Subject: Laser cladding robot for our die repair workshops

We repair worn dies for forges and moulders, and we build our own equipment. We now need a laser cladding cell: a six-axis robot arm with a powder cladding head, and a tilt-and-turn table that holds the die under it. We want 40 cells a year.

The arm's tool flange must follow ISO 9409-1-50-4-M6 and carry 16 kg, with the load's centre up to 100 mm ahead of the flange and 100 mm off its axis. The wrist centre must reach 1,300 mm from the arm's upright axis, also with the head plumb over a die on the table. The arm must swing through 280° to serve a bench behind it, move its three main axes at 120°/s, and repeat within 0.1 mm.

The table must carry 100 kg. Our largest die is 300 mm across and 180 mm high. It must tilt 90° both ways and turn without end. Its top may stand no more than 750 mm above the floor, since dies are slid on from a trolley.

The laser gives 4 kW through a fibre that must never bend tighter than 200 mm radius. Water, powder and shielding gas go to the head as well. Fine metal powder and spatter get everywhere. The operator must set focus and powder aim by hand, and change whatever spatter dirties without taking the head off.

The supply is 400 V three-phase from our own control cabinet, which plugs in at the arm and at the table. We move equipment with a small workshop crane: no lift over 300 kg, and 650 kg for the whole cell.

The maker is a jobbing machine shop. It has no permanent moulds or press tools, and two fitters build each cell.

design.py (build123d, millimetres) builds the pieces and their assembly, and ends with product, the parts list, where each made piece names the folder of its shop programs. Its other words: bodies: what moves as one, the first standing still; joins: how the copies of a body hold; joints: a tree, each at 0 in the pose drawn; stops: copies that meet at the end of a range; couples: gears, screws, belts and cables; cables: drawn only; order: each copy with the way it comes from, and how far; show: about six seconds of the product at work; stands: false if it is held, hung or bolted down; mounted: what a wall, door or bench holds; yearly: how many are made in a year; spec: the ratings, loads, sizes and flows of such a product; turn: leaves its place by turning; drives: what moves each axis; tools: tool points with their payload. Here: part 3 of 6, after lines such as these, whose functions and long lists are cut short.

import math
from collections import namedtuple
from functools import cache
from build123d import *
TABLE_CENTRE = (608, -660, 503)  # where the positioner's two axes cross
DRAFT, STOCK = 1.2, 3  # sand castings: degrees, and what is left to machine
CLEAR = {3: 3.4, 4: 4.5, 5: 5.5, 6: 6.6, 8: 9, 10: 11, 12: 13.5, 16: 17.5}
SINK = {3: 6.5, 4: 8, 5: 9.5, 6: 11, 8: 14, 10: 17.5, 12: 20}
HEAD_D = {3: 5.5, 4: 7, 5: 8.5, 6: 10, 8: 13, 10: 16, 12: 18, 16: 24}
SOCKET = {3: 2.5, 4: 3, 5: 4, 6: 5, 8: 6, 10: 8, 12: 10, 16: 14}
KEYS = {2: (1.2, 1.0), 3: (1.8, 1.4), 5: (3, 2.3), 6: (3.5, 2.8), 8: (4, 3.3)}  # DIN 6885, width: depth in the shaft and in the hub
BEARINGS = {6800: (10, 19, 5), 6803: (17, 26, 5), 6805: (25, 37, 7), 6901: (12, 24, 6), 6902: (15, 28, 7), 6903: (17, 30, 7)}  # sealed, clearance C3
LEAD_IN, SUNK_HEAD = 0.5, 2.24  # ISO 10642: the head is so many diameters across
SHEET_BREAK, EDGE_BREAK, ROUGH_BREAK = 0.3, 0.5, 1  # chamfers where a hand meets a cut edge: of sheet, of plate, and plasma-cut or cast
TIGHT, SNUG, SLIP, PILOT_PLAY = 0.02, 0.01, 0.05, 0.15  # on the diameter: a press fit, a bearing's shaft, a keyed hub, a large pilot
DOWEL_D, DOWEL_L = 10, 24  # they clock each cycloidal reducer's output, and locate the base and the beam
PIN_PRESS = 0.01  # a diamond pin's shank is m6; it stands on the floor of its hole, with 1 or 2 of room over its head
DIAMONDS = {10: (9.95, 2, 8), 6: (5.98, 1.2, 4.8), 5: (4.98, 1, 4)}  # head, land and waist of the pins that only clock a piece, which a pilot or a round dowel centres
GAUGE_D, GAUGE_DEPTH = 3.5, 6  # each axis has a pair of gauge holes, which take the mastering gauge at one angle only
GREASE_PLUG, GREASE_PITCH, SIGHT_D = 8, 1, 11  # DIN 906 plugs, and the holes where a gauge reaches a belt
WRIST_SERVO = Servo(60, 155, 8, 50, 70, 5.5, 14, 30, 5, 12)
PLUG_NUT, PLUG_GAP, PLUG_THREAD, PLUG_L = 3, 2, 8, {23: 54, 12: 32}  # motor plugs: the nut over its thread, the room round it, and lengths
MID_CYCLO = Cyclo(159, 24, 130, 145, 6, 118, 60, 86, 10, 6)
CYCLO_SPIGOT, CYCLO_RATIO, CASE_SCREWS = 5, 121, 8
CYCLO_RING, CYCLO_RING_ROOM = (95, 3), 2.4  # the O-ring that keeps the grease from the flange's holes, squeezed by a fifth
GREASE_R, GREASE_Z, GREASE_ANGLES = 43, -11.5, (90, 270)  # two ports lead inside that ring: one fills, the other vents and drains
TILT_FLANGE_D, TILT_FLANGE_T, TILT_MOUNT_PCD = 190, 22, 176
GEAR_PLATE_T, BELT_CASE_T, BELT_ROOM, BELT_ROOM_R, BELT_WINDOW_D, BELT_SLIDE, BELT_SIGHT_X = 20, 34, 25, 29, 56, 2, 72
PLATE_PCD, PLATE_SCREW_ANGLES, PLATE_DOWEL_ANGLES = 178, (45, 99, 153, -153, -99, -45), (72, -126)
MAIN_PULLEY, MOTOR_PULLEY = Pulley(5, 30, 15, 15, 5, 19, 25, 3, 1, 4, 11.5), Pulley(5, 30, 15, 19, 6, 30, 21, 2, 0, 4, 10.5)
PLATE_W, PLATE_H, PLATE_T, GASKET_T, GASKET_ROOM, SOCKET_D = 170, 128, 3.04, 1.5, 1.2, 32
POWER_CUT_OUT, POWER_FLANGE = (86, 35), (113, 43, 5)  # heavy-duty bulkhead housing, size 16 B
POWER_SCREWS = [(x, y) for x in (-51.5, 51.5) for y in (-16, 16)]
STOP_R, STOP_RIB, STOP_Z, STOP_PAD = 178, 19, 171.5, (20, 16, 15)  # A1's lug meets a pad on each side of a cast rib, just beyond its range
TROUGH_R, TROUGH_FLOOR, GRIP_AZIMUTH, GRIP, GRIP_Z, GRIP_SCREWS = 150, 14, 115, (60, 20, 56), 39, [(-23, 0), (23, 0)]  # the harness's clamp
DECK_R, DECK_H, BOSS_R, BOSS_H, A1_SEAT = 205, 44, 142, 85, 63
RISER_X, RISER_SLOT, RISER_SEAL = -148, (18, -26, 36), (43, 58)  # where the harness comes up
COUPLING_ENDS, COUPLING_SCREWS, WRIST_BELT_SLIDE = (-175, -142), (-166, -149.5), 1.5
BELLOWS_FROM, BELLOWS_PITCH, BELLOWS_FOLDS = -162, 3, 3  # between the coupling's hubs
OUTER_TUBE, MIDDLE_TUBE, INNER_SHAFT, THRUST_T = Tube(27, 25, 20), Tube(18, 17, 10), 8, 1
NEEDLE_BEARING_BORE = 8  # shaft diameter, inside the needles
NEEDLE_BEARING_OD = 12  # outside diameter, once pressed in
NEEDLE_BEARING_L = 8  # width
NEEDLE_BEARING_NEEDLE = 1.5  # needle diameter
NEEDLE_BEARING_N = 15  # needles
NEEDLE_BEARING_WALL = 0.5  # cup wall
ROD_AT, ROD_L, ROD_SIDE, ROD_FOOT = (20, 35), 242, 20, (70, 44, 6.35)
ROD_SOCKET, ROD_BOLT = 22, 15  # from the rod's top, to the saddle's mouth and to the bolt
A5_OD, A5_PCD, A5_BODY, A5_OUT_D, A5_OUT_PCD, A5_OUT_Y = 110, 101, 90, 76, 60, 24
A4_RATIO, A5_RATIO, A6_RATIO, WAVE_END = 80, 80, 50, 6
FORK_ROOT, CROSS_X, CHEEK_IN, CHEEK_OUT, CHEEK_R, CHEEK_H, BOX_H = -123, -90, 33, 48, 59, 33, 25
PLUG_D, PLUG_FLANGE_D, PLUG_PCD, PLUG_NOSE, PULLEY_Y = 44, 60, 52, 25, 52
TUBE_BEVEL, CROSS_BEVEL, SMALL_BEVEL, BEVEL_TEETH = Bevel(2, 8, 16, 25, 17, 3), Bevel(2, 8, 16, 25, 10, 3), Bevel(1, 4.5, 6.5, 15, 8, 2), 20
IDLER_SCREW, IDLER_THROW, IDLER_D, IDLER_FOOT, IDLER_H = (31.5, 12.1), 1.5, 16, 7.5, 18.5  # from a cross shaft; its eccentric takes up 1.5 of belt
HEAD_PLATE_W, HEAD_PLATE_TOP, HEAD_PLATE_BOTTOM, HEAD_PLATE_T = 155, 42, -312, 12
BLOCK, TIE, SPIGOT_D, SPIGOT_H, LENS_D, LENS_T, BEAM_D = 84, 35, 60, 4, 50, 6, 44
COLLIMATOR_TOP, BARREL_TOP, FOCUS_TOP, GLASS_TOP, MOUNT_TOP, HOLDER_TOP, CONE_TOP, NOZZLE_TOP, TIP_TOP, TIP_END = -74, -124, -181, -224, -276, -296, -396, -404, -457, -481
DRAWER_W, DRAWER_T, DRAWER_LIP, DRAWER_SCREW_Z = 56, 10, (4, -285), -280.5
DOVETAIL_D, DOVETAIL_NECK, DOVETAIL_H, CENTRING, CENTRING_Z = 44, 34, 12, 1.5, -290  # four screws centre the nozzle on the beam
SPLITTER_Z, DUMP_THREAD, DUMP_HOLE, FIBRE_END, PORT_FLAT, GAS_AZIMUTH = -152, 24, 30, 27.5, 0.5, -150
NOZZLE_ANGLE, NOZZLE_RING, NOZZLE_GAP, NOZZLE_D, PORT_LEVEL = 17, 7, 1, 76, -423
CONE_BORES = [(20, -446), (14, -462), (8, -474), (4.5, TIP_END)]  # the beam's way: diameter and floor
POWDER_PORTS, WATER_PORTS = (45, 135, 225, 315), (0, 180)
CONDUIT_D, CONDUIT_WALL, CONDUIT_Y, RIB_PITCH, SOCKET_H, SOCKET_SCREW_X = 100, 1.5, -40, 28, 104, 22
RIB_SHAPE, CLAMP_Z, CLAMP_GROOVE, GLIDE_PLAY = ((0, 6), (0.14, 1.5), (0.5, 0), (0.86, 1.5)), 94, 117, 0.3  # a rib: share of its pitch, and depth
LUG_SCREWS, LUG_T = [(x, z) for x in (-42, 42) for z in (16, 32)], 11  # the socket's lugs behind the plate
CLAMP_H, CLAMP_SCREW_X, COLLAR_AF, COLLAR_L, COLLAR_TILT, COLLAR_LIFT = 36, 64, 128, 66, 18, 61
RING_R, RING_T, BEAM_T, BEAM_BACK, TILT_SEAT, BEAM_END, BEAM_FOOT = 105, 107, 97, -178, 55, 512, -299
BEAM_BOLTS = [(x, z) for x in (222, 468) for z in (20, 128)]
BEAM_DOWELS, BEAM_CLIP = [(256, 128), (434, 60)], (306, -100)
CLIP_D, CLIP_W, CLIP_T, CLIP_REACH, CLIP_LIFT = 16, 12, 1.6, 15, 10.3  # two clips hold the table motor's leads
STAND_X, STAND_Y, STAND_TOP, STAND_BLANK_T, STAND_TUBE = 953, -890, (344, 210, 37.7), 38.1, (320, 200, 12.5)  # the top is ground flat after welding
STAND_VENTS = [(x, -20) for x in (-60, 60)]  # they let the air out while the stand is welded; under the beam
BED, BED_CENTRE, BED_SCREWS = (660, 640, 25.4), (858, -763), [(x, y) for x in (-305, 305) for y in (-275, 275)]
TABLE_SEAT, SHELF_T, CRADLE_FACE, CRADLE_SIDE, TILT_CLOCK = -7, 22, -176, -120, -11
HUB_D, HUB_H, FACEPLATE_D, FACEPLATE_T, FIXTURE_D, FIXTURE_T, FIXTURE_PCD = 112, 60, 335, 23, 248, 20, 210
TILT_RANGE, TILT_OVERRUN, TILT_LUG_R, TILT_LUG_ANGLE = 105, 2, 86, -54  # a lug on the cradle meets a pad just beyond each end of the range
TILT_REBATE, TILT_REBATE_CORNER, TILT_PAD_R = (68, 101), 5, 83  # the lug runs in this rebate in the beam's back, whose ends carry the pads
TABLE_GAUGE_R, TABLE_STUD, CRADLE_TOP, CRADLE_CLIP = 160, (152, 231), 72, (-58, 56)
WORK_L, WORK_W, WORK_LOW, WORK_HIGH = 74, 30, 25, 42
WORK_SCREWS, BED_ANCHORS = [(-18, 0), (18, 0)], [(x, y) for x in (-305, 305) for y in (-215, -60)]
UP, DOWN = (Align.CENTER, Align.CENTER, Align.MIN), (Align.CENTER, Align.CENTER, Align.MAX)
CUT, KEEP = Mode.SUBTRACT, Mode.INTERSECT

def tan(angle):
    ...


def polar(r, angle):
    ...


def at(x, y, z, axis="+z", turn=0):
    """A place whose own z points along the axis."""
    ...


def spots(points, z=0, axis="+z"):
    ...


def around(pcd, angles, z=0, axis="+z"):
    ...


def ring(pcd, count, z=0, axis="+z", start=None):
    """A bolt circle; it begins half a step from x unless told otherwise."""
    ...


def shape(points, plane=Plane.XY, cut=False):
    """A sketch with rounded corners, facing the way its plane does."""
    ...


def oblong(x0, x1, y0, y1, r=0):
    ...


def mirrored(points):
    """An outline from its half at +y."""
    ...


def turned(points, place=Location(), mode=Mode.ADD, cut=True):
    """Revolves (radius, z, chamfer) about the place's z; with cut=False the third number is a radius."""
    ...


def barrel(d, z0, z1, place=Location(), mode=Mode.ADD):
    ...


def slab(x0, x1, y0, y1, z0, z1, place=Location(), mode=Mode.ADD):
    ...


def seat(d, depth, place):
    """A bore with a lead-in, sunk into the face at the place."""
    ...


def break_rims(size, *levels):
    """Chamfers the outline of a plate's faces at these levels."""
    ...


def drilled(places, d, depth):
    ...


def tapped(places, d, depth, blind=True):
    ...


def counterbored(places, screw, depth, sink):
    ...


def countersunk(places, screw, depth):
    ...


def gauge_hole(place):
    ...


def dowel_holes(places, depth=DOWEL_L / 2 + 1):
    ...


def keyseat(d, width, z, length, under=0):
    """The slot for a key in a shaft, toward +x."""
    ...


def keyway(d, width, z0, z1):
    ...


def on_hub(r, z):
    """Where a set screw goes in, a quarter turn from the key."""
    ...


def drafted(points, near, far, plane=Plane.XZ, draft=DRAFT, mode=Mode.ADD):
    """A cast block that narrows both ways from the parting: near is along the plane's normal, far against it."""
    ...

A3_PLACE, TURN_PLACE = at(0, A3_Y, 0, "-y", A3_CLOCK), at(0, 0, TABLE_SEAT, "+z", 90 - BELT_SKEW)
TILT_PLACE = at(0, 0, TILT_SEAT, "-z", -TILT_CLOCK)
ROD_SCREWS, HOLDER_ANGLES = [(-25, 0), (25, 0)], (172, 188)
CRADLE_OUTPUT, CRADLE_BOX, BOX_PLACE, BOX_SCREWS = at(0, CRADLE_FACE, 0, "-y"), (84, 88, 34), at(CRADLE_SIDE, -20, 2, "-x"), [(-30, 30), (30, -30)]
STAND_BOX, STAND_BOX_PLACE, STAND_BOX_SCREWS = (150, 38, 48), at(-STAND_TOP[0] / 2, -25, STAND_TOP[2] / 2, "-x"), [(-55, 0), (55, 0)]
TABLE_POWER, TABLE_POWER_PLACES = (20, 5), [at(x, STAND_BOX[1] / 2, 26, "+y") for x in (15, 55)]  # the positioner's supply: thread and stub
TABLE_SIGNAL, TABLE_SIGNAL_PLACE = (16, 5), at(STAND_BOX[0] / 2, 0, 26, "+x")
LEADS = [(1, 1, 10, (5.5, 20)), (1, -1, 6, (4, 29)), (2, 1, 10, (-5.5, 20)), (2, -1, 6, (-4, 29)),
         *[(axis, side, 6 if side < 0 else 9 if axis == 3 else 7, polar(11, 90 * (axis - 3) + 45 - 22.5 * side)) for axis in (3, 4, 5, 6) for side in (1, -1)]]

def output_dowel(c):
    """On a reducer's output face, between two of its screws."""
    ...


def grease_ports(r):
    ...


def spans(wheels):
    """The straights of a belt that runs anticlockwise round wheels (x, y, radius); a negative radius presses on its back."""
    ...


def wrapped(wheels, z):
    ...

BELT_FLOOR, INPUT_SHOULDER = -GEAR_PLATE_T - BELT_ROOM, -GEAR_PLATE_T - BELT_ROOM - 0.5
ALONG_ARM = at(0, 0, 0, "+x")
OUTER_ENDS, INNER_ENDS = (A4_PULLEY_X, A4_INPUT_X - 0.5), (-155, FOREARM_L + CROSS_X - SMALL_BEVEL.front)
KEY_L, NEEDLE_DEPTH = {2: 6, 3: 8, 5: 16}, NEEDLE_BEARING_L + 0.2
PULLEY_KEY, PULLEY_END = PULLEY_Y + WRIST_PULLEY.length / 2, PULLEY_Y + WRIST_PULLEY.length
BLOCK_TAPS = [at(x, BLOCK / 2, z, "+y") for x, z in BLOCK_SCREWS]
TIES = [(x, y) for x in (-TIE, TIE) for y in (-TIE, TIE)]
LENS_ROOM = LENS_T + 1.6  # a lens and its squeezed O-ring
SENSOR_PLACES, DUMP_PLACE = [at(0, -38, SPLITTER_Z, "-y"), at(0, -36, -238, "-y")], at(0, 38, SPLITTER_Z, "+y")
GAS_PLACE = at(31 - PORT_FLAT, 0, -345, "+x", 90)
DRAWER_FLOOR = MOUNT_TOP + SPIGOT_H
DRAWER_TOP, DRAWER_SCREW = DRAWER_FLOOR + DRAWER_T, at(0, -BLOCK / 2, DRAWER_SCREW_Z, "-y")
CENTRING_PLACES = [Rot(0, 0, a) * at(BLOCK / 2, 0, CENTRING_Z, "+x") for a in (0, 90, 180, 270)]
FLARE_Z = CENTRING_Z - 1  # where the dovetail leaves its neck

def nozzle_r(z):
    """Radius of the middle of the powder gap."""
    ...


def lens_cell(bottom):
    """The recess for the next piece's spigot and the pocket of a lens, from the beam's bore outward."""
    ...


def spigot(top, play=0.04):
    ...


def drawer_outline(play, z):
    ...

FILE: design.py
@cache
def make_glass_holder():
    with BuildPart() as tube:
        turned([(BEAM_D / 2, DRAWER_TOP), (DRAWER_W / 2, DRAWER_TOP), (DRAWER_W / 2, DRAWER_FLOOR + 0.2), *lens_cell(MOUNT_TOP)[3:], (41, MOUNT_TOP, 1), (41, MOUNT_TOP + 10), (36, MOUNT_TOP + 10),
                (36, MOUNT_TOP + 20), (41, MOUNT_TOP + 20), (41, MOUNT_TOP + 30, 1), (36, MOUNT_TOP + 30), (36, GLASS_TOP, LEAD_IN), *spigot(GLASS_TOP, PILOT_PLAY)])
        slab(-DRAWER_W / 2, DRAWER_W / 2, -BLOCK / 2, 0, MOUNT_TOP, DRAWER_TOP, mode=CUT)  # the drawer's way
        drilled(SENSOR_PLACES[1:], 8, 16)  # M8
    return tube.part


@cache
def make_glass_drawer():
    """One screw frees it, and it pulls out between the tie rods with the cover glass and its seal."""
    (lip, bottom), top, half = DRAWER_LIP, DRAWER_TOP - 0.1, DRAWER_W / 2 - 0.1
    with BuildPart() as drawer:
        extrude(drawer_outline(0.1, DRAWER_FLOOR), top - DRAWER_FLOOR)
        slab(-half, half, -BLOCK / 2 - lip, -BLOCK / 2, bottom, DRAWER_FLOOR)
        seat(LENS_D + SLIP, LENS_ROOM - 0.1, at(0, 0, top))
        drilled([at(0, 0, top)], BEAM_D, DRAWER_T)
        drilled([DRAWER_SCREW * Pos(0, 0, lip)], CLEAR[4], lip)
    return drawer.part


@cache
def make_nozzle_mount():
    with BuildPart() as block:
        extrude(shape(oblong(-BLOCK / 2, BLOCK / 2, -BLOCK / 2, BLOCK / 2, 4), Plane.XY.offset(HOLDER_TOP)), MOUNT_TOP - HOLDER_TOP)
        barrel(SPIGOT_D - 0.04, MOUNT_TOP, DRAWER_FLOOR)
        drilled([at(0, 0, DRAWER_FLOOR)], 34, DRAWER_FLOOR - HOLDER_TOP)
        seat(DOVETAIL_D + 2 * CENTRING, DOVETAIL_H + 1, at(0, 0, HOLDER_TOP, "-z"))
        tapped(CENTRING_PLACES, 6, (BLOCK - DOVETAIL_D) / 2, blind=False)
        tapped(spots(TIES, MOUNT_TOP), 5, MOUNT_TOP - HOLDER_TOP, blind=False)
        tapped([p for p in BLOCK_TAPS if p.position.Z < BARREL_TOP], 5, 10)
        tapped([DRAWER_SCREW], 4, 8)
    return block.part


def stub(r, shoulder, length):
    """A male thread of 1.5 pitch with its relief, from the shoulder upward."""
    return [(r - 1.2, shoulder), (r - 1.2, shoulder + 3), (r, shoulder + 3), (r, shoulder + length, 1)]


@cache
def make_nozzle_holder():
    """The cone points of the centring screws bear under its dovetail, and draw it up against the mount."""
    top, neck, rim = HOLDER_TOP + DOVETAIL_H, DOVETAIL_NECK / 2, DOVETAIL_D / 2
    with BuildPart() as holder:
        turned([(14, top), (14, CONE_TOP + 22), (17.25, CONE_TOP + 22), (17.25, CONE_TOP + 16), (18, CONE_TOP + 16), (18, CONE_TOP), (26, CONE_TOP, 1), (26, -366), (31, -358), (31, HOLDER_TOP, 1),  # M36 x 1.5
                (neck, HOLDER_TOP), (neck, FLARE_Z), (rim, FLARE_Z + rim - neck), (rim, top, LEAD_IN)])
        drilled([GAS_PLACE * Pos(0, 0, PORT_FLAT)], 10, PORT_FLAT)  # a flat for the fitting's seal
        drilled([GAS_PLACE], 5, 17.5)  # M5
    return holder.part


@cache
def make_inner_cone():
    wall = lambda z: (nozzle_r(z) - NOZZLE_GAP / 2, z)
    tops = [CONE_TOP + 13] + [z for _, z in CONE_BORES]
    bores = [(d / 2, z) for (d, floor), top in zip(CONE_BORES, tops) for z in (top, floor)][::-1]
    with BuildPart() as cone:
        turned([*bores, *stub(18, CONE_TOP, 13)[::-1], (29, CONE_TOP, LEAD_IN), (29, NOZZLE_TOP, LEAD_IN), (22.8, NOZZLE_TOP), (22.8, NOZZLE_TOP - 3), (24, NOZZLE_TOP - 3), (24, NOZZLE_TOP - 11, 1),
                (wall(-432)[0], NOZZLE_TOP - 11), wall(-432), wall(TIP_END)])  # M48 x 1.5 into the body; the neck below it is the powder's ring chamber
    return cone.part


def nozzle_ports(angles):
    return [Rot(0, 0, a) * at(NOZZLE_D / 2 - PORT_FLAT, 0, PORT_LEVEL, "+x", 90) for a in angles]


PORT_FLAT_TOP = PORT_LEVEL + 7
WATER_WAY = Plane((18, 0, TIP_TOP - 4), (0, 1, 0), (-0.29, 0, -1)).location  # from the water jacket up to a port


@cache
def make_nozzle_body():
    wall = lambda z: (nozzle_r(z) + NOZZLE_GAP / 2, z)
    with BuildPart() as body:
        turned([wall(TIP_TOP - 8), (14, TIP_TOP - 8), (14, TIP_TOP - 4), (22, TIP_TOP - 4), (22, TIP_TOP), (30, TIP_TOP), (NOZZLE_D / 2, -432), (NOZZLE_D / 2, NOZZLE_TOP, 3), (24, NOZZLE_TOP), (24, NOZZLE_TOP - 13),
                (23.25, NOZZLE_TOP - 13), (23.25, -428), wall(-428)])
        for place in nozzle_ports(POWDER_PORTS + WATER_PORTS):  # flats for the fittings' seals
            slab(-12, PORT_FLAT_TOP - PORT_LEVEL, -8, 8, 0, 2, place, CUT)
        drilled(nozzle_ports(POWDER_PORTS), 5, 15.5)  # M5
        for angle in WATER_PORTS:
            tapped(nozzle_ports([angle]), 5, 8)
            drilled([Rot(0, 0, angle) * WATER_WAY * Pos(0, 0, 1)], 3, 42)
    return body.part


@cache
def make_nozzle_tip():
    wall = lambda z: (nozzle_r(z) + NOZZLE_GAP / 2, z)
    with BuildPart() as tip:
        turned([wall(TIP_END), (22, TIP_END, 2), (30, TIP_TOP), (22.05, TIP_TOP), (22.05, TIP_TOP - 8), wall(TIP_TOP - 8)])
    return tip.part


# ================================================================ Conduit supports
@cache
def make_conduit_socket():
    r, screws = CONDUIT_D / 2, [(x, -HEAD_PLATE_T / 2 - CONDUIT_Y) for x in (-SOCKET_SCREW_X, SOCKET_SCREW_X)]
    with BuildPart() as socket:
        turned([(33, 0), (48, 0, 1), (48, 46), (r + 4, 50), (r + 4, SOCKET_H - 8), (r + 6, SOCKET_H - 8), (r + 6, SOCKET_H), (r + 0.5, SOCKET_H), (r + 0.5, 62), (44, 54), (44, 14), (33, 12)])
        with Locations((0, 0, 54)), PolarLocations(r + 4, 28):  # flutes
            Box(4, 5, 34, align=UP)
        for side in (1, -1):  # with the screws on top, the lugs take the conduit's pull
            slab(*sorted((side * 30, side * 50)), 16, LUG_T - CONDUIT_Y, 0, 14)
            slab(*sorted((side * 33, side * 50)), -CONDUIT_Y, LUG_T - CONDUIT_Y, 8 - HEAD_PLATE_TOP, 0)
        drilled([at(x, LUG_T - CONDUIT_Y, z - HEAD_PLATE_TOP, "+y") for x, z in LUG_SCREWS], CLEAR[5], LUG_T)
        with Locations(*spots(screws)):
            Cylinder(7, 16, align=UP)
        with Locations(*spots(screws, 14)):
            Cylinder(SINK[5] / 2, 50, align=UP, mode=CUT)
        drilled(spots(screws, 14), CLEAR[5], 14)
        drilled([Rot(0, 0, -55) * at(50, 0, 30, "+x")], 10, 8)  # the powder line leaves here
        drilled([at(0, 50, 30, "+y")], 24, 9)  # water, gas and the sensors' leads leave here
    return socket.part


@cache
def make_clamp_half():
    """Its lip lies in a groove of the conduit: it takes the pull, and lets the conduit swivel."""
    r, lip, bore = CONDUIT_D / 2, CLAMP_GROOVE - CLAMP_Z, CONDUIT_D / 2 + GLIDE_PLAY
    with BuildPart() as half:
        turned([(r + 4.3, 0), (r + 9, 0), (r + 9, CLAMP_H, 2), (bore, CLAMP_H, 1), (bore, lip + 4.6), (r - 4.8, lip + 0.5), (r - 4.8, lip - 0.5), (bore, lip - 4.6), (bore, 10.3), (r + 6, 10.3), (r + 6, 1.7), (r + 4.3, 1.7)])
        drilled([Rot(0, 0, a) * at(0, -r - 9, CLAMP_H - 10, "-y") for a in (-20, 0, 20)], 7, 1.5)
        for side in (1, -1):
            extrude(shape(oblong(*sorted((side * (r + 6.5), side * 74)), 2, CLAMP_H - 2, 5), Plane.XZ), 16)
        slab(-80, 80, 0, 80, -1, CLAMP_H + 1, mode=CUT)
        for side in (1, -1):
            barrel(CLEAR[6], 0, 16, at(side * CLAMP_SCREW_X, 0, CLAMP_H / 2, "-y"), CUT)
            barrel(13, 16, 60, at(side * CLAMP_SCREW_X, 0, CLAMP_H / 2, "-y"), CUT)
    return half.part


COLLAR_SCREWS = [(x, y) for x in (-18, 18) for y in (-59, 59)]
ROD_END = Rot(0, COLLAR_TILT, 0) * Pos(0, 0, -COLLAR_LIFT)  # the rod's top in the collar's frame


def collar_half(side):
    r, end = CONDUIT_D / 2, COLLAR_L / 2 + 4  # the flare runs on through the rod's socket
    with BuildPart() as half:
        with BuildSketch(Plane.YZ):
            RegularPolygon(COLLAR_AF / 2, 8, major_radius=False, rotation=22.5)
        extrude(amount=COLLAR_L / 2, both=True)
        chamfer(half.faces().filter_by(Axis.X).edges(), 3)
        slab(-28, 28, -67, 67, -12, 12)
        if side < 0:
            slab(-16, 16, -16, 16, -ROD_SOCKET, 10, ROD_END)
            slab(-ROD_SIDE / 2 - 0.2, ROD_SIDE / 2 + 0.2, -ROD_SIDE / 2 - 0.2, ROD_SIDE / 2 + 0.2, -40, 0, ROD_END, CUT)
            barrel(CLEAR[5], -20, 20, ROD_END * at(0, 0, -ROD_BOLT, "+y"), CUT)
        # The conduit glides through the smooth, flared bore: the wrist draws on the loop behind the elbow, whose weight pulls it back.
        turned([(0, -end), (r + 5, -end), (r + GLIDE_PLAY, 18 - end, 40), (r + GLIDE_PLAY, end - 18, 40), (r + 5, end), (0, end)], ALONG_ARM, CUT, cut=False)
        slab(-60, 60, -80, 80, *sorted((0, -side * 120)), mode=CUT)
        for place in spots(COLLAR_SCREWS, 0, "+z" if side > 0 else "-z"):
            barrel(CLEAR[5], 0, 12, place, CUT)
            barrel(13, 12, 70, place, CUT)
    return half.part


@cache
def make_collar_cap():
    return collar_half(1)


@cache
def make_collar_saddle():
    return collar_half(-1)


@cache
def make_support_rod():
    with BuildPart() as rod:
        with BuildSketch():
            RectangleRounded(ROD_SIDE, ROD_SIDE, 3)
            RectangleRounded(ROD_SIDE - 5, ROD_SIDE - 5, 0.5, mode=CUT)
        extrude(amount=ROD_L)
        barrel(CLEAR[5], -15, 15, at(0, 0, ROD_L - ROD_BOLT, "+y"), CUT)
    return rod.part


@cache
def make_rod_foot():
    with BuildPart() as foot:
        with BuildSketch():
            RectangleRounded(*ROD_FOOT[:2], 5)
        extrude(amount=ROD_FOOT[2])
        drilled(spots(ROD_SCREWS, ROD_FOOT[2]), CLEAR[6], ROD_FOOT[2])
    return foot.part


# ================================================================ Positioner
STAND_HOLES, STAND_DOWELS = ([(TABLE_CENTRE[0] + x - STAND_X, TABLE_CENTRE[1] + BEAM_BACK - z - STAND_Y) for x, z in holes] for holes in (BEAM_BOLTS, BEAM_DOWELS))
STAND_Z = TABLE_CENTRE[2] + BEAM_FOOT - STAND_TOP[2]
BEAM_FOOT_T, BEAM_FOOT_W, BEAM_LEDGE, BEAM_NICHE = 30, 150, 113, 40
LEDGE_ENDS, LEDGE_EDGES = (170, 520), [(BEAM_FOOT + BEAM_FOOT_T, BEAM_FOOT_W), (BEAM_FOOT + BEAM_FOOT_T + STOCK + 3 - BEAM_LEDGE * tan(DRAFT), BEAM_LEDGE)]
BEAM_DOWEL_PLACES, TILT_CLOCKING = [at(x, BEAM_FOOT, z, "-y") for x, z in BEAM_DOWELS], 30
TILT_LUG = CRADLE_OUTPUT * Pos(*polar(TILT_LUG_R, TILT_LUG_ANGLE))
TILT_STOP_PLACES = [Rot(0, 0, TILT_LUG_ANGLE + side * (TILT_RANGE + TILT_OVERRUN)) * at(TILT_PAD_R, side * (HEAD_D[16] / 2 + STOP_PAD[2]), STOP_PAD[1] / 2, axis) for side, axis in ((1, "-y"), (-1, "+y"))]
CRADLE_DOWEL = at(0, CRADLE_FACE + 3, 0, "+y", TILT_CLOCKING) * output_dowel(MID_CYCLO) * Rot(180, 0, 0)


@cache
def make_bed_plate():
    with BuildPart() as bed:
        with BuildSketch():
            RectangleRounded(*BED[:2], 8)
        extrude(amount=BED[2])
        break_rims(ROUGH_BREAK, BED[2])
        tapped(spots(BED_SCREWS, BED[2]), 16, BED[2], blind=False)
        drilled(spots(BED_ANCHORS, BED[2]), CLEAR[16], BED[2])
    return bed.part


@cache
def make_stand_tube():
    w, h, wall = STAND_TUBE
    with BuildPart() as tube:
        with BuildSketch():
            RectangleRounded(w, h, 2 * wall)
            RectangleRounded(w - 2 * wall, h - 2 * wall, wall, mode=CUT)
        extrude(amount=STAND_Z - BED[2])
    return tube.part


@cache
def make_stand_top():
    with BuildPart() as top:
        with BuildSketch():
            RectangleRounded(*STAND_TOP[:2], 5)
        extrude(amount=STAND_TOP[2])
        break_rims(ROUGH_BREAK, 0, STAND_TOP[2])
        tapped(spots(STAND_HOLES, STAND_TOP[2]), 16, 24)
        dowel_holes(spots(STAND_DOWELS, STAND_TOP[2]))
        drilled(spots(STAND_VENTS, STAND_TOP[2]), CLEAR[6], STAND_TOP[2])
        tapped([STAND_BOX_PLACE * p for p in spots(STAND_BOX_SCREWS)], 5, 12)
    return top.part


@cache
def beam_pockets():
    """The two bays beside the rib, run out into their cores' prints."""
    floor = BEAM_FOOT + BEAM_FOOT_T + STOCK
    with BuildPart() as bays:
        for bay in ([(124, 22, 8), (124, -40, 8), (76, -112, 8), (122, -196, 8), (190, floor, 8), (300, floor, 8), (300, 22, 8)], oblong(312, BEAM_END - 14, floor, 22, 8)):
            drafted(bay, BEAM_T - 22, 35, Plane.XY, 2)
        fillet([e for face in bays.faces().group_by(Axis.Z)[-1] for e in face.edges()], 4)
    return bays.part


@cache
def beam_skin():
    """Open and ribbed at the back, where the mould parts."""
    def side(z, roof):
        i = z * tan(DRAFT)
        return shape([(30, -60), (46 + i, -112), (108 + i, -205), (182 + i, -278), (BEAM_END - i, -278), (BEAM_END - i, roof[1], 6), (30, roof[0])], Plane.XY.offset(z))

    with BuildPart() as beam:
        loft([side(0, (96, 46)), side(22, (95, 45)), side(BEAM_T - 8, (42, 38)), side(BEAM_T, (34, 32))], ruled=True)
        extrude(shape([(-36, BEAM_T + 1), (-48, BEAM_T - 8), (-320, BEAM_T - 8), (-320, BEAM_T + 1)], Plane.YZ), 600, mode=CUT)
        drafted(oblong(178, BEAM_END + 2, BEAM_FOOT - STOCK - 3, BEAM_FOOT + BEAM_FOOT_T + STOCK + 3, 4), BEAM_FOOT_W, 0, Plane.XY)
        turned([(0, 0), (RING_R + 2, 0), (RING_R, RING_T, 4), (0, RING_T)], cut=False)
        turned([(0, -1), (80, -1), (82, TILT_SEAT + STOCK), (TILT_FLANGE_D / 2 - STOCK, TILT_SEAT + STOCK), (TILT_FLANGE_D / 2 - 1.5, RING_T + 1), (0, RING_T + 1)], mode=CUT)
    return beam.part


@cache
def tilt_rebate():
    (inner, outer), (first, last) = TILT_REBATE, ([tuple((place * Pos(x, 0, 0)).position)[:2] for x in (-TILT_PAD_R, TILT_PAD_R)] for place in TILT_STOP_PLACES)
    with BuildSketch(mode=Mode.PRIVATE) as rebate:
        Circle(outer)
        Circle(inner, mode=CUT)
        add(shape([*first, polar(-2 * outer, TILT_LUG_ANGLE), *last[::-1]]), mode=CUT)
        fillet([v for v in rebate.vertices() if any(abs((place.inverse() * Pos(v)).position.Z) < 0.01 for place in TILT_STOP_PLACES)], TILT_REBATE_CORNER)
    return rebate.sketch


@cache
def make_beam():
    top = BEAM_FOOT + BEAM_FOOT_T
    with BuildPart() as beam:
        add(beam_skin())
        add(beam_pockets(), mode=CUT)
        slab(150, 600, -320, BEAM_FOOT, -1, 160, mode=CUT)
        seat(TILT_FLANGE_D, RING_T - TILT_SEAT, at(0, 0, RING_T))
        tapped([TILT_PLACE * p for p in ring(TILT_MOUNT_PCD, 8, 0, "-z")], 6, 16)
        slab(*LEDGE_ENDS, top, top + 12, BEAM_LEDGE, BEAM_FOOT_W + 1, mode=CUT)
        for y, z in LEDGE_EDGES:
            extrude(shape([(y - ROUGH_BREAK - 1, z + 1), (y + 1, z + 1), (y + 1, z - ROUGH_BREAK - 1)], Plane.YZ.offset(LEDGE_ENDS[0])), LEDGE_ENDS[1] - LEDGE_ENDS[0], mode=CUT)
        for x, z in BEAM_BOLTS[::2]:
            extrude(shape(oblong(x - 24, x + 24, top, top + 24, 10)), BEAM_NICHE, mode=CUT)
        drilled([at(x, top, z, "+y") for x, z in BEAM_BOLTS], CLEAR[16], BEAM_FOOT_T)
        dowel_holes(BEAM_DOWEL_PLACES)
        drilled([TILT_PLACE * p for p in grease_ports(RING_R + 2)], 12, RING_R + 3 - TILT_FLANGE_D / 2)  # the grease gun reaches the tilt's ports here
        extrude(tilt_rebate(), STOP_PAD[1], mode=CUT)
        tapped([at(*BEAM_CLIP, 0, "-z")], 5, 10)
        gauge_hole(at(0, RING_R + 2, 8, "+y"))  # tilt
    return beam.part

SHELF_TOP = TABLE_SEAT - GEAR_PLATE_T - BELT_CASE_T
CRADLE_WALL = 26


@cache
def cradle_casting():
    """A shelf for the table's drive, hung from the tilt reducer."""
    floor = Plane.XY.offset(SHELF_TOP - SHELF_T)
    face, side, height = CRADLE_FACE - STOCK - 3, CRADLE_SIDE - STOCK - 2, SHELF_T - SHELF_TOP
    with BuildPart() as cradle:
        drafted([(-76, face), (76, face), (76, -120, 20), (102, -60, 40), (102, 44, 8), (16, 44, 8), (16, 102, 8), (-50, 102, 40), (side, 34), (side, -74), (-76, -120, 20)], SHELF_T + STOCK, 0, floor)
        drafted(oblong(side, -103, -74, 34), height + 46, 0, floor)
        with BuildPart(mode=Mode.PRIVATE) as wall:
            drafted(oblong(-76, 76, face, CRADLE_FACE + CRADLE_WALL + 1), height + 80, 0, floor)
            extrude(shape([(-76, -100), (76, -100), (76, CRADLE_TOP, 72), (-76, CRADLE_TOP, 72)], Plane.XZ), 200, mode=KEEP)
        add(wall.part)
        for x in (-68, 68):  # gussets
            loft([shape(oblong(x - 6, x + 6, -156, -92), Plane.XY.offset(SHELF_TOP)), shape(oblong(x - 4, x + 4, -156, -149), Plane.XY.offset(0))])
    return cradle.part


def cradle_bolts():
    """On the wall's inner face, which leans by its draft."""
    places = [at(0, CRADLE_FACE + CRADLE_WALL + 1, 0, "+y") * p for p in ring(MID_CYCLO.out_pcd, MID_CYCLO.out_n, start=0)]
    return [p * Pos(0, 0, (SHELF_TOP - SHELF_T - p.position.Z) * tan(DRAFT)) for p in places]


@cache
def make_cradle():
    with BuildPart() as cradle:
        add(cradle_casting())
        slab(CRADLE_SIDE, 200, CRADLE_FACE, 200, -200, 200, mode=KEEP)
        extrude(shape([(-101.5, -101.5, 100), (120, -101.5, 10), (120, 120), (-101.5, 120)], Plane.XY.offset(SHELF_TOP)), STOCK + 30, mode=CUT)
        seat(MID_CYCLO.out_d, 3, CRADLE_OUTPUT)
        countersunk(cradle_bolts(), 10, 30)
        plates = TURN_PLACE * Pos(0, 0, SHELF_TOP - TABLE_SEAT)
        tapped([plates * p for p in around(PLATE_PCD, PLATE_SCREW_ANGLES)], 8, SHELF_T, blind=False)
        drilled([plates * p for p in around(PLATE_PCD, PLATE_DOWEL_ANGLES)], 6, 13)
        tapped([BOX_PLACE * p for p in spots(BOX_SCREWS)], 5, 9)
        tapped([at(*CRADLE_CLIP, SHELF_TOP - SHELF_T, "-z")], 5, 10)
        tapped([TILT_LUG], 16, 33)
        dowel_holes([CRADLE_DOWEL])
        gauge_hole(at(0, -TABLE_GAUGE_R, CRADLE_TOP))  # tilt and turn
    return cradle.part


@cache
def make_table_hub():
    r = MID_CYCLO.out_d / 2
    with BuildPart() as hub:
        turned([(20, 0), (r, 0), (r, -3, LEAD_IN), (r + 4, -3), (r + 4, 6), (HUB_D / 2, 13), (HUB_D / 2, HUB_H), (30, HUB_H), (30, HUB_H + 4, LEAD_IN), (20, HUB_H + 4)])
        drilled(ring(MID_CYCLO.out_pcd, MID_CYCLO.out_n, HUB_H), CLEAR[10], HUB_H)
        dowel_holes([output_dowel(MID_CYCLO) * Rot(180, 0, 0)])
    return hub.part


@cache
def make_faceplate():
    t = FACEPLATE_T
    with BuildPart() as plate:
        turned([(30.02, 0, LEAD_IN), (FACEPLATE_D / 2, 0, 1), (FACEPLATE_D / 2, t, 1), (30.02, t, LEAD_IN)])
        counterbored(ring(MID_CYCLO.out_pcd, MID_CYCLO.out_n, t), 10, t, 11)
        tapped(ring(FIXTURE_PCD, 4, t), 8, t, blind=False)
        tapped([at(*polar(*TABLE_STUD), 0, "-z")], 8, 14)
        drilled([at(0, -TABLE_GAUGE_R, t)], GAUGE_D, t)  # turn
    return plate.part


@cache
def make_fixture_disc():
    t = FIXTURE_T
    with BuildPart() as disc:
        turned([(0, -4), (30, -4, LEAD_IN), (30, 0), (FIXTURE_D / 2, 0, LEAD_IN), (FIXTURE_D / 2, t, LEAD_IN), (0, t)])
        countersunk(ring(FIXTURE_PCD, 4, t), 8, t)
        countersunk(spots(WORK_SCREWS, -4, "-z"), 6, t + 4)
    return disc.part


@cache
def make_workpiece():
    with BuildPart() as work:
        extrude(shape([(-WORK_L / 2, 0), (WORK_L / 2, 0), (WORK_L / 2, WORK_HIGH), (12, WORK_HIGH - 2, 50), (-20, WORK_LOW + 1, 50), (-WORK_L / 2, WORK_LOW)], Plane.XZ), WORK_W / 2, both=True)
        drilled(spots(WORK_SCREWS, 0, "-z"), 6, 14)  # M6
    return work.part


# ================================================================ Bought parts, to their catalogue sizes
@cache
def make_screw(standard, d, length):
    head, high = {"ISO4762": (HEAD_D.get(d), d), "ISO7380": (1.9 * d, 0.55 * d), "TAPPING": (5.5, 2.4)}.get(standard, (0, 0))
    with BuildPart() as screw:
        shank = [(0, -length), (d / 2, -length, (0.375 if standard == "ISO4027" else 0.12) * d)]
        if standard == "ISO10642":
            turned([*shank, (d / 2, (1 - SUNK_HEAD) * d / 2), (SUNK_HEAD * d / 2, 0), (0, 0)])
        elif head:
            turned([*shank, (d / 2, 0), (head / 2, 0), (head / 2, high, (0.08 * d if standard == "ISO4762" else 0.7 * high)), (0, high)])
        else:
            turned([*shank, (d / 2, 0), (0, 0)])
        if standard == "ISO4017":
            extrude(hexagon(1.5 * d, 0), 0.625 * d)
        elif standard != "ROD":
            extrude(hexagon(SOCKET[d] if standard == "ISO4762" else (0.5 if standard in ("ISO4026", "ISO4027", "DIN906") else 0.62) * d, high), -0.55 * (high or d), mode=CUT)
    return screw.part


def hexagon(across_flats, z):
    return shape([polar(across_flats / math.sqrt(3), a) for a in range(0, 360, 60)], Plane.XY.offset(z))


@cache
def make_nut(d, across_flats, height):
    with BuildPart() as nut:
        extrude(hexagon(across_flats, 0), height)
        barrel(d, 0, height, mode=CUT)
    return nut.part


@cache
def make_ring(bore, outer, width):
    """A seal, a bush, a washer, a dowel or one ring of a bearing."""
    edge = min(0.3, (outer - bore) / 4)
    with BuildPart() as piece:
        turned([(bore / 2, 0), (outer / 2, 0, edge), (outer / 2, width, edge), (bore / 2, width)])
    return piece.part


@cache
def make_diamond_pin(d, length, diamond=None):
    """Its lands bear along y; along x, toward what centres the piece, its head is relieved."""
    neck, r, head, flat, waist = (size / 2 for size in (length, d + PIN_PRESS, *(diamond or DIAMONDS[d])))
    land = Vector(flat, math.sqrt(head ** 2 - flat ** 2))
    past = land + (land - Vector(waist, 0)).normalized()
    with BuildPart() as pin:
        turned([(0, 0), (r, 0, 0.3), (r, neck), (head, neck), (head, length, LEAD_IN), (0, length)])
        for turn in (0, 180):
            extrude(shape(mirrored([(waist, 0), (past.X, past.Y), (d, past.Y)]), at(0, 0, neck, "+z", turn)), length, mode=CUT)
    return pin.part


def make_bearing_ring(number, inner):
    bore, outer, width = BEARINGS[number]
    race = bore + 0.32 * (outer - bore)
    return make_ring(bore, race, width) if inner else make_ring(race + 0.2, outer, width)


def make_needle_bearing_cup():
    with BuildPart() as cup:
        Cylinder(NEEDLE_BEARING_OD / 2, NEEDLE_BEARING_L)
        fillet(cup.edges().filter_by(GeomType.CIRCLE), 0.8 * NEEDLE_BEARING_WALL)  # drawn and rolled over
        Cylinder(NEEDLE_BEARING_OD / 2 - NEEDLE_BEARING_WALL, NEEDLE_BEARING_L - 2 * NEEDLE_BEARING_WALL, mode=Mode.SUBTRACT)
        Cylinder(NEEDLE_BEARING_BORE / 2 + 0.2 * NEEDLE_BEARING_NEEDLE, NEEDLE_BEARING_L, mode=Mode.SUBTRACT)  # the lips keep the cage in
    return Pos(0, 0, NEEDLE_BEARING_L / 2) * cup.part


def make_needle_bearing_needles():
    middle, room = (NEEDLE_BEARING_BORE + NEEDLE_BEARING_NEEDLE) / 2, NEEDLE_BEARING_L - 2 * NEEDLE_BEARING_WALL
    with BuildPart() as needles:
        Cylinder(middle + 0.25 * NEEDLE_BEARING_NEEDLE, room - 0.2)  # the cage
        Cylinder(middle - 0.2 * NEEDLE_BEARING_NEEDLE, room, mode=Mode.SUBTRACT)
        with PolarLocations(middle, NEEDLE_BEARING_N):
            Cylinder(NEEDLE_BEARING_NEEDLE / 2 - 0.01, room - 0.4 * NEEDLE_BEARING_NEEDLE - 0.6)
    return Pos(0, 0, NEEDLE_BEARING_L / 2) * needles.part


@cache
def make_key(width):
    with BuildPart() as key:
        extrude(shape(oblong(-width / 2, width / 2, -KEY_L[width] / 2, KEY_L[width] / 2, width / 2), Plane.YZ.offset(-KEYS[width][0])), width)
    return key.part


def servo_bore(s):
    return round(0.8 * s.square)


def servo_socket(s, side):
    """The mouth of the power socket (side 1) or of the resolver socket (side -1); both face the flange."""
    room = (s.plug + PLUG_NUT) / 2 + PLUG_GAP
    return Pos(s.square / 2 + room, side * room, 2.6 * s.plug - s.length)


@cache
def make_servo_case(s):
    half, notch = s.square / 2, s.pcd / 2 / math.sqrt(2) - s.hole
    with BuildPart() as case:
        extrude(shape(oblong(-half, half, -half, half, 0.06 * s.square)), -s.length)
        chamfer(case.faces().sort_by(Axis.Z)[0].edges(), 2)
        for angle in (0, 90, 180, 270):
            extrude(shape(oblong(notch, s.square, notch, s.square, 5), Rot(0, 0, angle) * Pos(0, 0, -s.flange)), -s.length, mode=CUT)
        barrel(s.pilot, 0, 3)
        drilled(ring(s.pcd, 4), s.hole, s.flange)
        barrel(servo_bore(s), -s.flange - 6, -0.62 * s.length, mode=CUT)
        barrel(servo_bore(s), -0.67 * s.length, 4 - s.length, mode=CUT)
        barrel(s.shaft + 0.1, 3, -0.7 * s.length, mode=CUT)
    return case.part


@cache
def make_servo_sockets(s):
    half, (x, y, z), foot = s.square / 2, servo_socket(s, 1).position, 0.4 * s.plug
    with BuildPart() as sockets:
        slab(half, half + 1.5, -y - foot, y + foot, z - 1.9 * s.plug, z - s.plug)
        for side in (1, -1):
            turned([(0, -2 * s.plug), (s.plug / 2, -2 * s.plug, 0.1 * s.plug), (s.plug / 2, 0, LEAD_IN), (0, 0)], servo_socket(s, side))
            slab(half, x, side * y - foot, side * y + foot, z - 1.9 * s.plug, z - s.plug)
    return sockets.part


@cache
def make_motor_plug(d):
    nut, end = (d + PLUG_NUT) / 2, PLUG_L[d] - PLUG_THREAD
    with BuildPart() as plug:
        turned([(0, 0), (d / 2, 0), (d / 2, -PLUG_THREAD), (nut, -PLUG_THREAD, LEAD_IN), (nut, 0.4 * d, LEAD_IN), (d / 2 - 0.5, 0.4 * d), (d / 2 - 0.5, end, 0.12 * d), (0, end)])
    return plug.part


@cache
def make_servo_stator(s):
    with BuildPart() as stator:
        turned([(0.25 * s.square, -0.56 * s.length), (servo_bore(s) / 2, -0.56 * s.length), (servo_bore(s) / 2, -0.17 * s.length), (0.25 * s.square, -0.17 * s.length)])
    return stator.part


@cache
def make_servo_rotor(s):
    with BuildPart() as rotor:
        barrel(s.shaft, -0.95 * s.length, s.reach)
        chamfer(rotor.faces().sort_by(Axis.Z)[-1].edges(), LEAD_IN)
        barrel(0.5 * s.square - 1, -0.55 * s.length, -0.18 * s.length)  # magnets
        for z in (-s.flange - 6.1, -0.62 * s.length + 3.1):  # shoulders at its two bearings
            barrel(s.shaft + 5, z, z - 3)
        half = (s.key - TIGHT) / 2
        extrude(shape(oblong(-half, half, 11, s.reach - 2, half), Plane.YZ), s.shaft / 2 + KEYS[s.key][1] - 0.3)
    return rotor.part


@cache
def make_servo_brake(s):
    with BuildPart() as brake:
        turned([(s.shaft / 2 + 0.2, -0.85 * s.length), (0.37 * s.square, -0.85 * s.length, 2), (0.37 * s.square, -0.67 * s.length), (s.shaft / 2 + 0.2, -0.67 * s.length)])
    return brake.part


@cache
def make_servo_resolver(s):
    with BuildPart() as resolver:
        turned([(s.shaft / 2 + 0.3, -0.95 * s.length), (s.shaft / 2 + 13, -0.95 * s.length, 1), (s.shaft / 2 + 13, -0.85 * s.length), (s.shaft / 2 + 0.3, -0.85 * s.length)])
    return resolver.part


@cache
def make_cyclo_case(c, shaft):
    spigot, back, groove, floor = (c.body - PILOT_PLAY) / 2, 0.2 - CYCLO_SPIGOT, CYCLO_RING[0] / 2 - 0.3, CYCLO_RING_ROOM - CYCLO_SPIGOT
    with BuildPart() as case:
        turned([(shaft / 2 + 0.5, 0), (GREASE_R + 3, 0), (GREASE_R + 3, back), (groove, back), (groove, floor), (groove + 4, floor), (groove + 4, back), (spigot, back, LEAD_IN), (spigot, 0), (c.od / 2, 0, 1), (c.od / 2, c.flange, 1), (c.body / 2, c.flange),
                (c.body / 2, c.out_z - 9, 1), (c.out_d / 2 + 0.1, c.out_z - 9), (c.out_d / 2 + 0.1, 10), (shaft / 2 + 0.5, 10)])
        drilled(ring(c.pcd, CASE_SCREWS, c.flange), CLEAR[c.screw], c.flange)
    return case.part


def output_taps(c):
    return ring(c.out_pcd, c.out_n, c.out_z)


@cache
def make_cyclo_output(c):
    with BuildPart() as output:
        turned([(19, 10.1), (c.out_d / 2, 10.1), (c.out_d / 2, c.out_z, LEAD_IN), (0, c.out_z), (0, c.out_z - 8), (19, c.out_z - 8)])
        drilled(output_taps(c), c.out_screw, 22)
        dowel_holes([Pos(0, 0, c.out_z) * output_dowel(c)], DOWEL_L / 2)
    return output.part


@cache
def make_cyclo_sleeve(c, s, sleeve, motor_face):
    """The input gear that slides on the motor's shaft."""
    start, end = motor_face + 7, motor_face + s.reach + 1
    with BuildPart() as gear:
        turned([(s.shaft / 2, start, LEAD_IN), (sleeve / 2, start, 1), (sleeve / 2, end + 4), (9, end + 4), (9, c.out_z - 9, 1), (0, c.out_z - 9), (0, end), (s.shaft / 2, end)])
        keyway(s.shaft, s.key, start, end)
    return gear.part


BELT_KEY, INPUT_END = BELT_FLOOR + MAIN_PULLEY.length / 2, INPUT_SHOULDER - BEARINGS[6901][2]


@cache
def make_cyclo_shaft():
    """The input gear; its shank carries the pulley between two bearings, and its shoulder and the pulley's hub hold it endwise."""
    r, end = (BEARINGS[6902][0] + SNUG) / 2, (BEARINGS[6901][0] + SNUG) / 2
    with BuildPart() as gear:
        turned([(0, INPUT_END), (end, INPUT_END, LEAD_IN), (end, INPUT_SHOULDER), (r, INPUT_SHOULDER, 0.3), (r, MID_CYCLO.out_z - 9, 1), (0, MID_CYCLO.out_z - 9)])
        keyseat(15, 5, BELT_KEY, KEY_L[5], TIGHT)
    return gear.part


@cache
def make_wave_housing(w, screws):
    with BuildPart() as case:
        turned([(w.bore / 2 + 3.2, -w.depth), (w.body / 2, -w.depth, 0.8), (w.body / 2, 0), (w.od / 2, 0), (w.od / 2, w.flange), (w.body / 2, w.flange), (w.body / 2, w.out_z - 1, 0.8),
                (w.out_d / 2 + 0.1, w.out_z - 1), (w.out_d / 2 + 0.1, 2), (w.bore / 2 + 3.2, 2)])
        drilled(ring(w.pcd, screws, w.flange), CLEAR[w.screw], w.flange)
    return case.part


@cache
def make_wave_output(w):
    with BuildPart() as disc:
        turned([(w.bore / 2 + 3.2, 2.1), (w.out_d / 2, 2.1), (w.out_d / 2, w.out_z, LEAD_IN), (w.pilot / 2, w.out_z), (w.pilot / 2, w.out_z - 3), (w.bore / 2 + 3.2, w.out_z - 3)])
        drilled(ring(w.out_pcd, w.out_n, w.out_z), 4, 9)
    return disc.part


def wave_end_taps(w):
    return ring(w.end_pcd, 6, -w.depth - WAVE_END, "-z")


@cache
def make_wave_input(w):
    end = -w.depth - WAVE_END
    with BuildPart() as shaft:
        turned([(w.bore / 2, end), (w.end_d / 2, end), (w.end_d / 2, -w.depth - 0.2), (w.bore / 2 + 3, -w.depth - 0.2), (w.bore / 2 + 3, w.out_z - 4), (w.bore / 2, w.out_z - 4)])
        drilled(wave_end_taps(w), 3, 5.5)
    return shaft.part


@cache
def make_flat_wave_housing():
    with BuildPart() as case:
        turned([(A5_OUT_D / 2 + 0.1, A5_OUT_Y + 3), (A5_BODY / 2, A5_OUT_Y + 3, LEAD_IN), (A5_BODY / 2, CHEEK_OUT), (A5_OD / 2, CHEEK_OUT), (A5_OD / 2, PULLEY_Y), (15.1, PULLEY_Y), (15.1, 40), (A5_OUT_D / 2 + 0.1, 40)])
        drilled(ring(A5_PCD, 8, PULLEY_Y, start=0), CLEAR[4], PULLEY_Y - CHEEK_OUT)
    return case.part


A5_TAPS = ring(A5_OUT_PCD, 8, A5_OUT_Y, "-z", start=0)


@cache
def make_flat_wave_output():
    with BuildPart() as disc:
        turned([(0, A5_OUT_Y), (A5_OUT_D / 2, A5_OUT_Y, LEAD_IN), (A5_OUT_D / 2, 39.9), (0, 39.9)])
        drilled(A5_TAPS, 4, 9)
    return disc.part


@cache
def make_flat_wave_input():
    with BuildPart() as shaft:
        turned([(0, 40.2), (15, 40.2), (15, PULLEY_Y - 1), (6.4, PULLEY_Y - 1), (6.4, PULLEY_Y), (5, PULLEY_Y), (5, PULLEY_END, LEAD_IN), (0, PULLEY_END)])
        keyseat(10, 3, PULLEY_KEY, KEY_L[3], TIGHT)
    return shaft.part


def pulley_r(p):
    return p.pitch * p.teeth / (2 * math.pi) - 0.12 * p.pitch


def pulley_tap(p):
    """The mouth of the set screw's hole, in the teeth or in the hub."""
    return on_hub(pulley_r(p) if p.tap > p.start else p.hub / 2, p.tap)


@cache
def make_pulley(p):
    r, face = pulley_r(p), p.belt + 2
    with BuildPart() as pulley:
        with BuildSketch(Plane.XY.offset(p.start)):
            Circle(r)
            with PolarLocations(r - 0.1 * p.pitch, p.teeth):
                Circle(0.31 * p.pitch, mode=CUT)
        extrude(amount=face)
        rim = p.start + face if p.flange else p.start - 1
        barrel(2 * r + 4.5, rim, rim + 1)
        barrel(p.hub, 0, p.length)
        barrel(p.bore + SLIP, 0, p.length, mode=CUT)
        keyway(p.bore, p.key, 0, p.length)
        drilled([pulley_tap(p)], p.screw, pulley_tap(p).position.Y)
    return pulley.part


IDLER_AXIS = (IDLER_SCREW[0] + IDLER_THROW, IDLER_SCREW[1])


@cache
def make_belt(p, centres, idler=False):
    r, back, z = pulley_r(p), 0.35 * p.pitch, p.start + 1
    inside, outside = ([(0, 0, r + t), (centres, 0, r + t), *[(*IDLER_AXIS, t - back - IDLER_D / 2)] * idler] for t in (0, back))
    with BuildPart() as belt:
        extrude(wrapped(outside, z), p.belt, dir=(0, 0, 1))
        extrude(wrapped(inside, z), p.belt, dir=(0, 0, 1), mode=CUT)
        with Locations(*[a + (b - a).normalized() * k * p.pitch + Vector(0, 0, z) for a, b in spans(inside) for k in range(3, int((b - a).length / p.pitch) - 2)]):
            Cylinder(0.3 * p.pitch, p.belt, align=UP)
    return belt.part


@cache
def make_idler_stud():
    """Turned by its flats until the belt sounds right, and clamped by its screw."""
    with BuildPart() as stud:
        barrel(7, 0, IDLER_FOOT - 3)
        extrude(hexagon(8, IDLER_FOOT - 3), 2.9)
        barrel(9, IDLER_FOOT - 0.1, IDLER_H, Pos(IDLER_THROW, 0))
        drilled([at(0, 0, IDLER_H)], 3.2, IDLER_H)
    return stud.part


@cache
def make_idler_roller():
    r, top = IDLER_D / 2, IDLER_H - IDLER_FOOT
    with BuildPart() as roller:
        turned([(4.55, 0), (r + 1, 0), (r + 1, 0.8), (r, 0.8), (r, top - 0.8), (r + 1, top - 0.8), (r + 1, top - 0.1), (4.55, top - 0.1)])
    return roller.part


@cache
def make_bevel(b):
    """A straight mitre gear with its cone's apex at the origin and a tooth toward x."""
    m, s, bore = b.module, math.sqrt(0.5), (b.bore + SLIP) / 2
    cone = m * BEVEL_TEETH * s
    flank = [(-1.4 * m, 0.99 * m), (-0.6 * m, 0.88 * m), (0, 0.72 * m), (0.5 * m, 0.52 * m), (m, 0.27 * m)]  # height over the pitch cone, half thickness

    def point(height, side, distance):
        k = distance / cone
        return Vector((cone + height) * s * k, side * k, (cone - height) * s * k)

    ends = [Wire.make_polygon([point(h, t, d) for h, t in flank] + [point(h, -t, d) for h, t in reversed(flank)]) for d in (cone - b.face, cone)]
    heel, toe = (point(-1.25 * m, 0, d) for d in (cone, cone - b.face))
    with BuildPart() as gear:
        turned([(bore, b.front), (toe.X - (b.front - toe.Z), b.front) if b.front > toe.Z else (toe.X - 0.3, b.front), (toe.X, toe.Z), (heel.X, heel.Z), (heel.X - (b.back - 1 - heel.Z), b.back - 1),
                (b.bore / 2 + 1.4, b.back - 1), (b.bore / 2 + 1.4, b.back), (bore, b.back)])
        add([Solid.make_loft(ends, ruled=True).rotate(Axis.Z, k * 360 / BEVEL_TEETH) for k in range(BEVEL_TEETH)])
        keyway(b.bore, b.key, 0, b.back)
    return gear.part


COUPLING_TAPS = [on_hub(14, z) for z in COUPLING_SCREWS]


@cache
def make_coupling():
    """Its bellows yields endwise, so that the thrust washer alone places the inner shaft's mitre gear; the folds are drawn solid"""
    (rear, front), middle = COUPLING_ENDS, INNER_ENDS[0] - 1
    wide, narrow = (WRIST_SERVO.shaft + SLIP) / 2, (INNER_SHAFT + SLIP) / 2
    with BuildPart() as coupling:
        turned([(wide, rear), (14, rear, 1), (14, front, 1), (narrow, front, LEAD_IN), (narrow, middle), (wide, middle)])
        for k in range(BELLOWS_FOLDS):
            turned(oblong(11, 15, 0, BELLOWS_PITCH / 2), Pos(0, 0, BELLOWS_FROM + k * BELLOWS_PITCH), CUT)
        keyway(WRIST_SERVO.shaft, WRIST_SERVO.key, rear, middle)
        keyway(INNER_SHAFT, 2, middle, front)
        drilled(COUPLING_TAPS, 4, 14)
    return coupling.part


@cache
def make_panel_socket(d=SOCKET_D, stub=16):
    r = d / 2
    with BuildPart() as socket:
        turned([(0, -stub), (r, -stub, 1), (r, 0), (r + 2, 0), (r + 2, 5), (r + 1, 5), (r + 1, 26, 1), (r - 1.5, 26), (r - 1.5, 10), (0, 10)])
        slab(-1.5, 1.5, r - 3.5, r - 1, 10, 26)  # keys the plug
    return socket.part


POWER_INSERT = 12  # how far its crimp side stands behind the plate's face


@cache
def make_power_socket():
    (w, h, t), (cut_w, cut_h) = POWER_FLANGE, POWER_CUT_OUT
    with BuildPart() as socket:
        extrude(shape(oblong(-w / 2, w / 2, -h / 2, h / 2, 4)), t)
        extrude(shape(oblong(-cut_w / 2 - 3.5, cut_w / 2 + 3.5, -h / 2, h / 2, 4), Plane.XY.offset(t)), 24)
        extrude(shape(oblong(-cut_w / 2, cut_w / 2, -cut_h / 2, cut_h / 2, 2), Plane.XY.offset(14)), 16, mode=CUT)
        extrude(shape(oblong(1 - cut_w / 2, cut_w / 2 - 1, 0.5 - cut_h / 2, cut_h / 2 - 0.5, 2)), -POWER_INSERT)
        slab(-cut_w / 2 + 8, -cut_w / 2 + 12, cut_h / 2 - 2, cut_h / 2, 14, t + 24)  # keys the plug
        drilled(spots(POWER_SCREWS, t), CLEAR[4], t)
    return socket.part


@cache
def make_blanking_plug():
    r = SIGHT_D / 2 + 0.25  # squeezed in its hole
    with BuildPart() as plug:
        turned([(0, -6), (r, -6, 1), (r, 0), (r + 1.5, 0), (r + 1.5, 1.5, 0.8), (0, 1.5)])
    return plug.part


@cache
def make_grommet(d, bore, length):
    with BuildPart() as grommet:
        turned([(bore / 2, -length), (d / 2, -length, 0.5), (d / 2, 0), (d / 2 + 2, 0), (d / 2 + 2, 2, 0.8), (bore / 2, 2, 0.5)])
    return grommet.part


@cache
def make_harness_grommet():
    """Lines the slot in the turntable; its floor grips each lead at the upper end of the A1 loop, and keeps the powder out."""
    def rim(out):
        half, near, far = RISER_SLOT
        return shape(oblong(-half - out, half + out, near - out, far + out, 12 + out))

    low, high = (z - BOSS_H for z in RISER_SEAL)
    with BuildPart() as grommet:
        extrude(rim(0), low)
        extrude(rim(2.5), 2)
        extrude(rim(-2.5), -high, both=True, mode=CUT)
        for *_, d, lane in LEADS:
            drilled(spots([lane], high), d, high - low)
    return grommet.part


@cache
def make_harness_clamp():
    """Grips each lead at the fixed end of the A1 loop."""
    w, t, h = GRIP
    with BuildPart() as clamp:
        extrude(shape(oblong(-w / 2, w / 2, -t / 2, t / 2, 3)), h)
        drilled(spots(GRIP_SCREWS, h), CLEAR[6], h)
        for *_, d, (across, up) in LEADS:
            drilled([at(-across, t / 2, GRIP_Z - up, "+y")], d, t)
    return clamp.part


@cache
def make_stop_buffer(w, h, t):
    with BuildPart() as pad:
        extrude(shape(oblong(-w / 2, w / 2, -h / 2, h / 2, 2)), t)
    return pad.part


@cache
def make_cable_clip():
    with BuildPart() as clip:
        extrude(shape(oblong(-6, CLIP_REACH, -CLIP_W / 2, CLIP_W / 2, 1)), CLIP_T)
        barrel(2 * CLIP_LIFT, -CLIP_W / 2, CLIP_W / 2, at(CLIP_REACH, 0, CLIP_LIFT, "+y"))
        barrel(CLIP_D, -CLIP_W / 2, CLIP_W / 2, at(CLIP_REACH, 0, CLIP_LIFT, "+y"), CUT)
        drilled([at(0, 0, CLIP_T)], 5.3, CLIP_T)
    return clip.part


def terminal_box(w, h, depth, screws):
    extrude(shape(oblong(-w / 2, w / 2, -h / 2, h / 2, 6)), depth)
    fillet(faces().sort_by(Axis.Z)[-1].edges(), 3)
    counterbored(spots(screws, depth), 5, depth, depth - 8)


@cache
def make_stand_box():
    with BuildPart() as box:
        terminal_box(*STAND_BOX, STAND_BOX_SCREWS)
        drilled(TABLE_POWER_PLACES, *TABLE_POWER)
        drilled([TABLE_SIGNAL_PLACE], *TABLE_SIGNAL)
    return box.part


@cache
def make_cradle_box():
    w, h, depth = CRADLE_BOX
    with BuildPart() as box:
        terminal_box(w, h, depth, BOX_SCREWS)
        slab(-w / 2, w / 2, -1, 1, 0, depth, mode=CUT)  # the seam between its halves
        slab(1.5 - w / 2, w / 2 - 1.5, -1, 1, 0, depth - 1.5)
        turned([(0, 0), (4, 0), (4, 3), (2.5, 3), (2.5, 8, 1), (0, 8)], at(0, -h / 2, 9, "-y"))  # breather
    return box.part
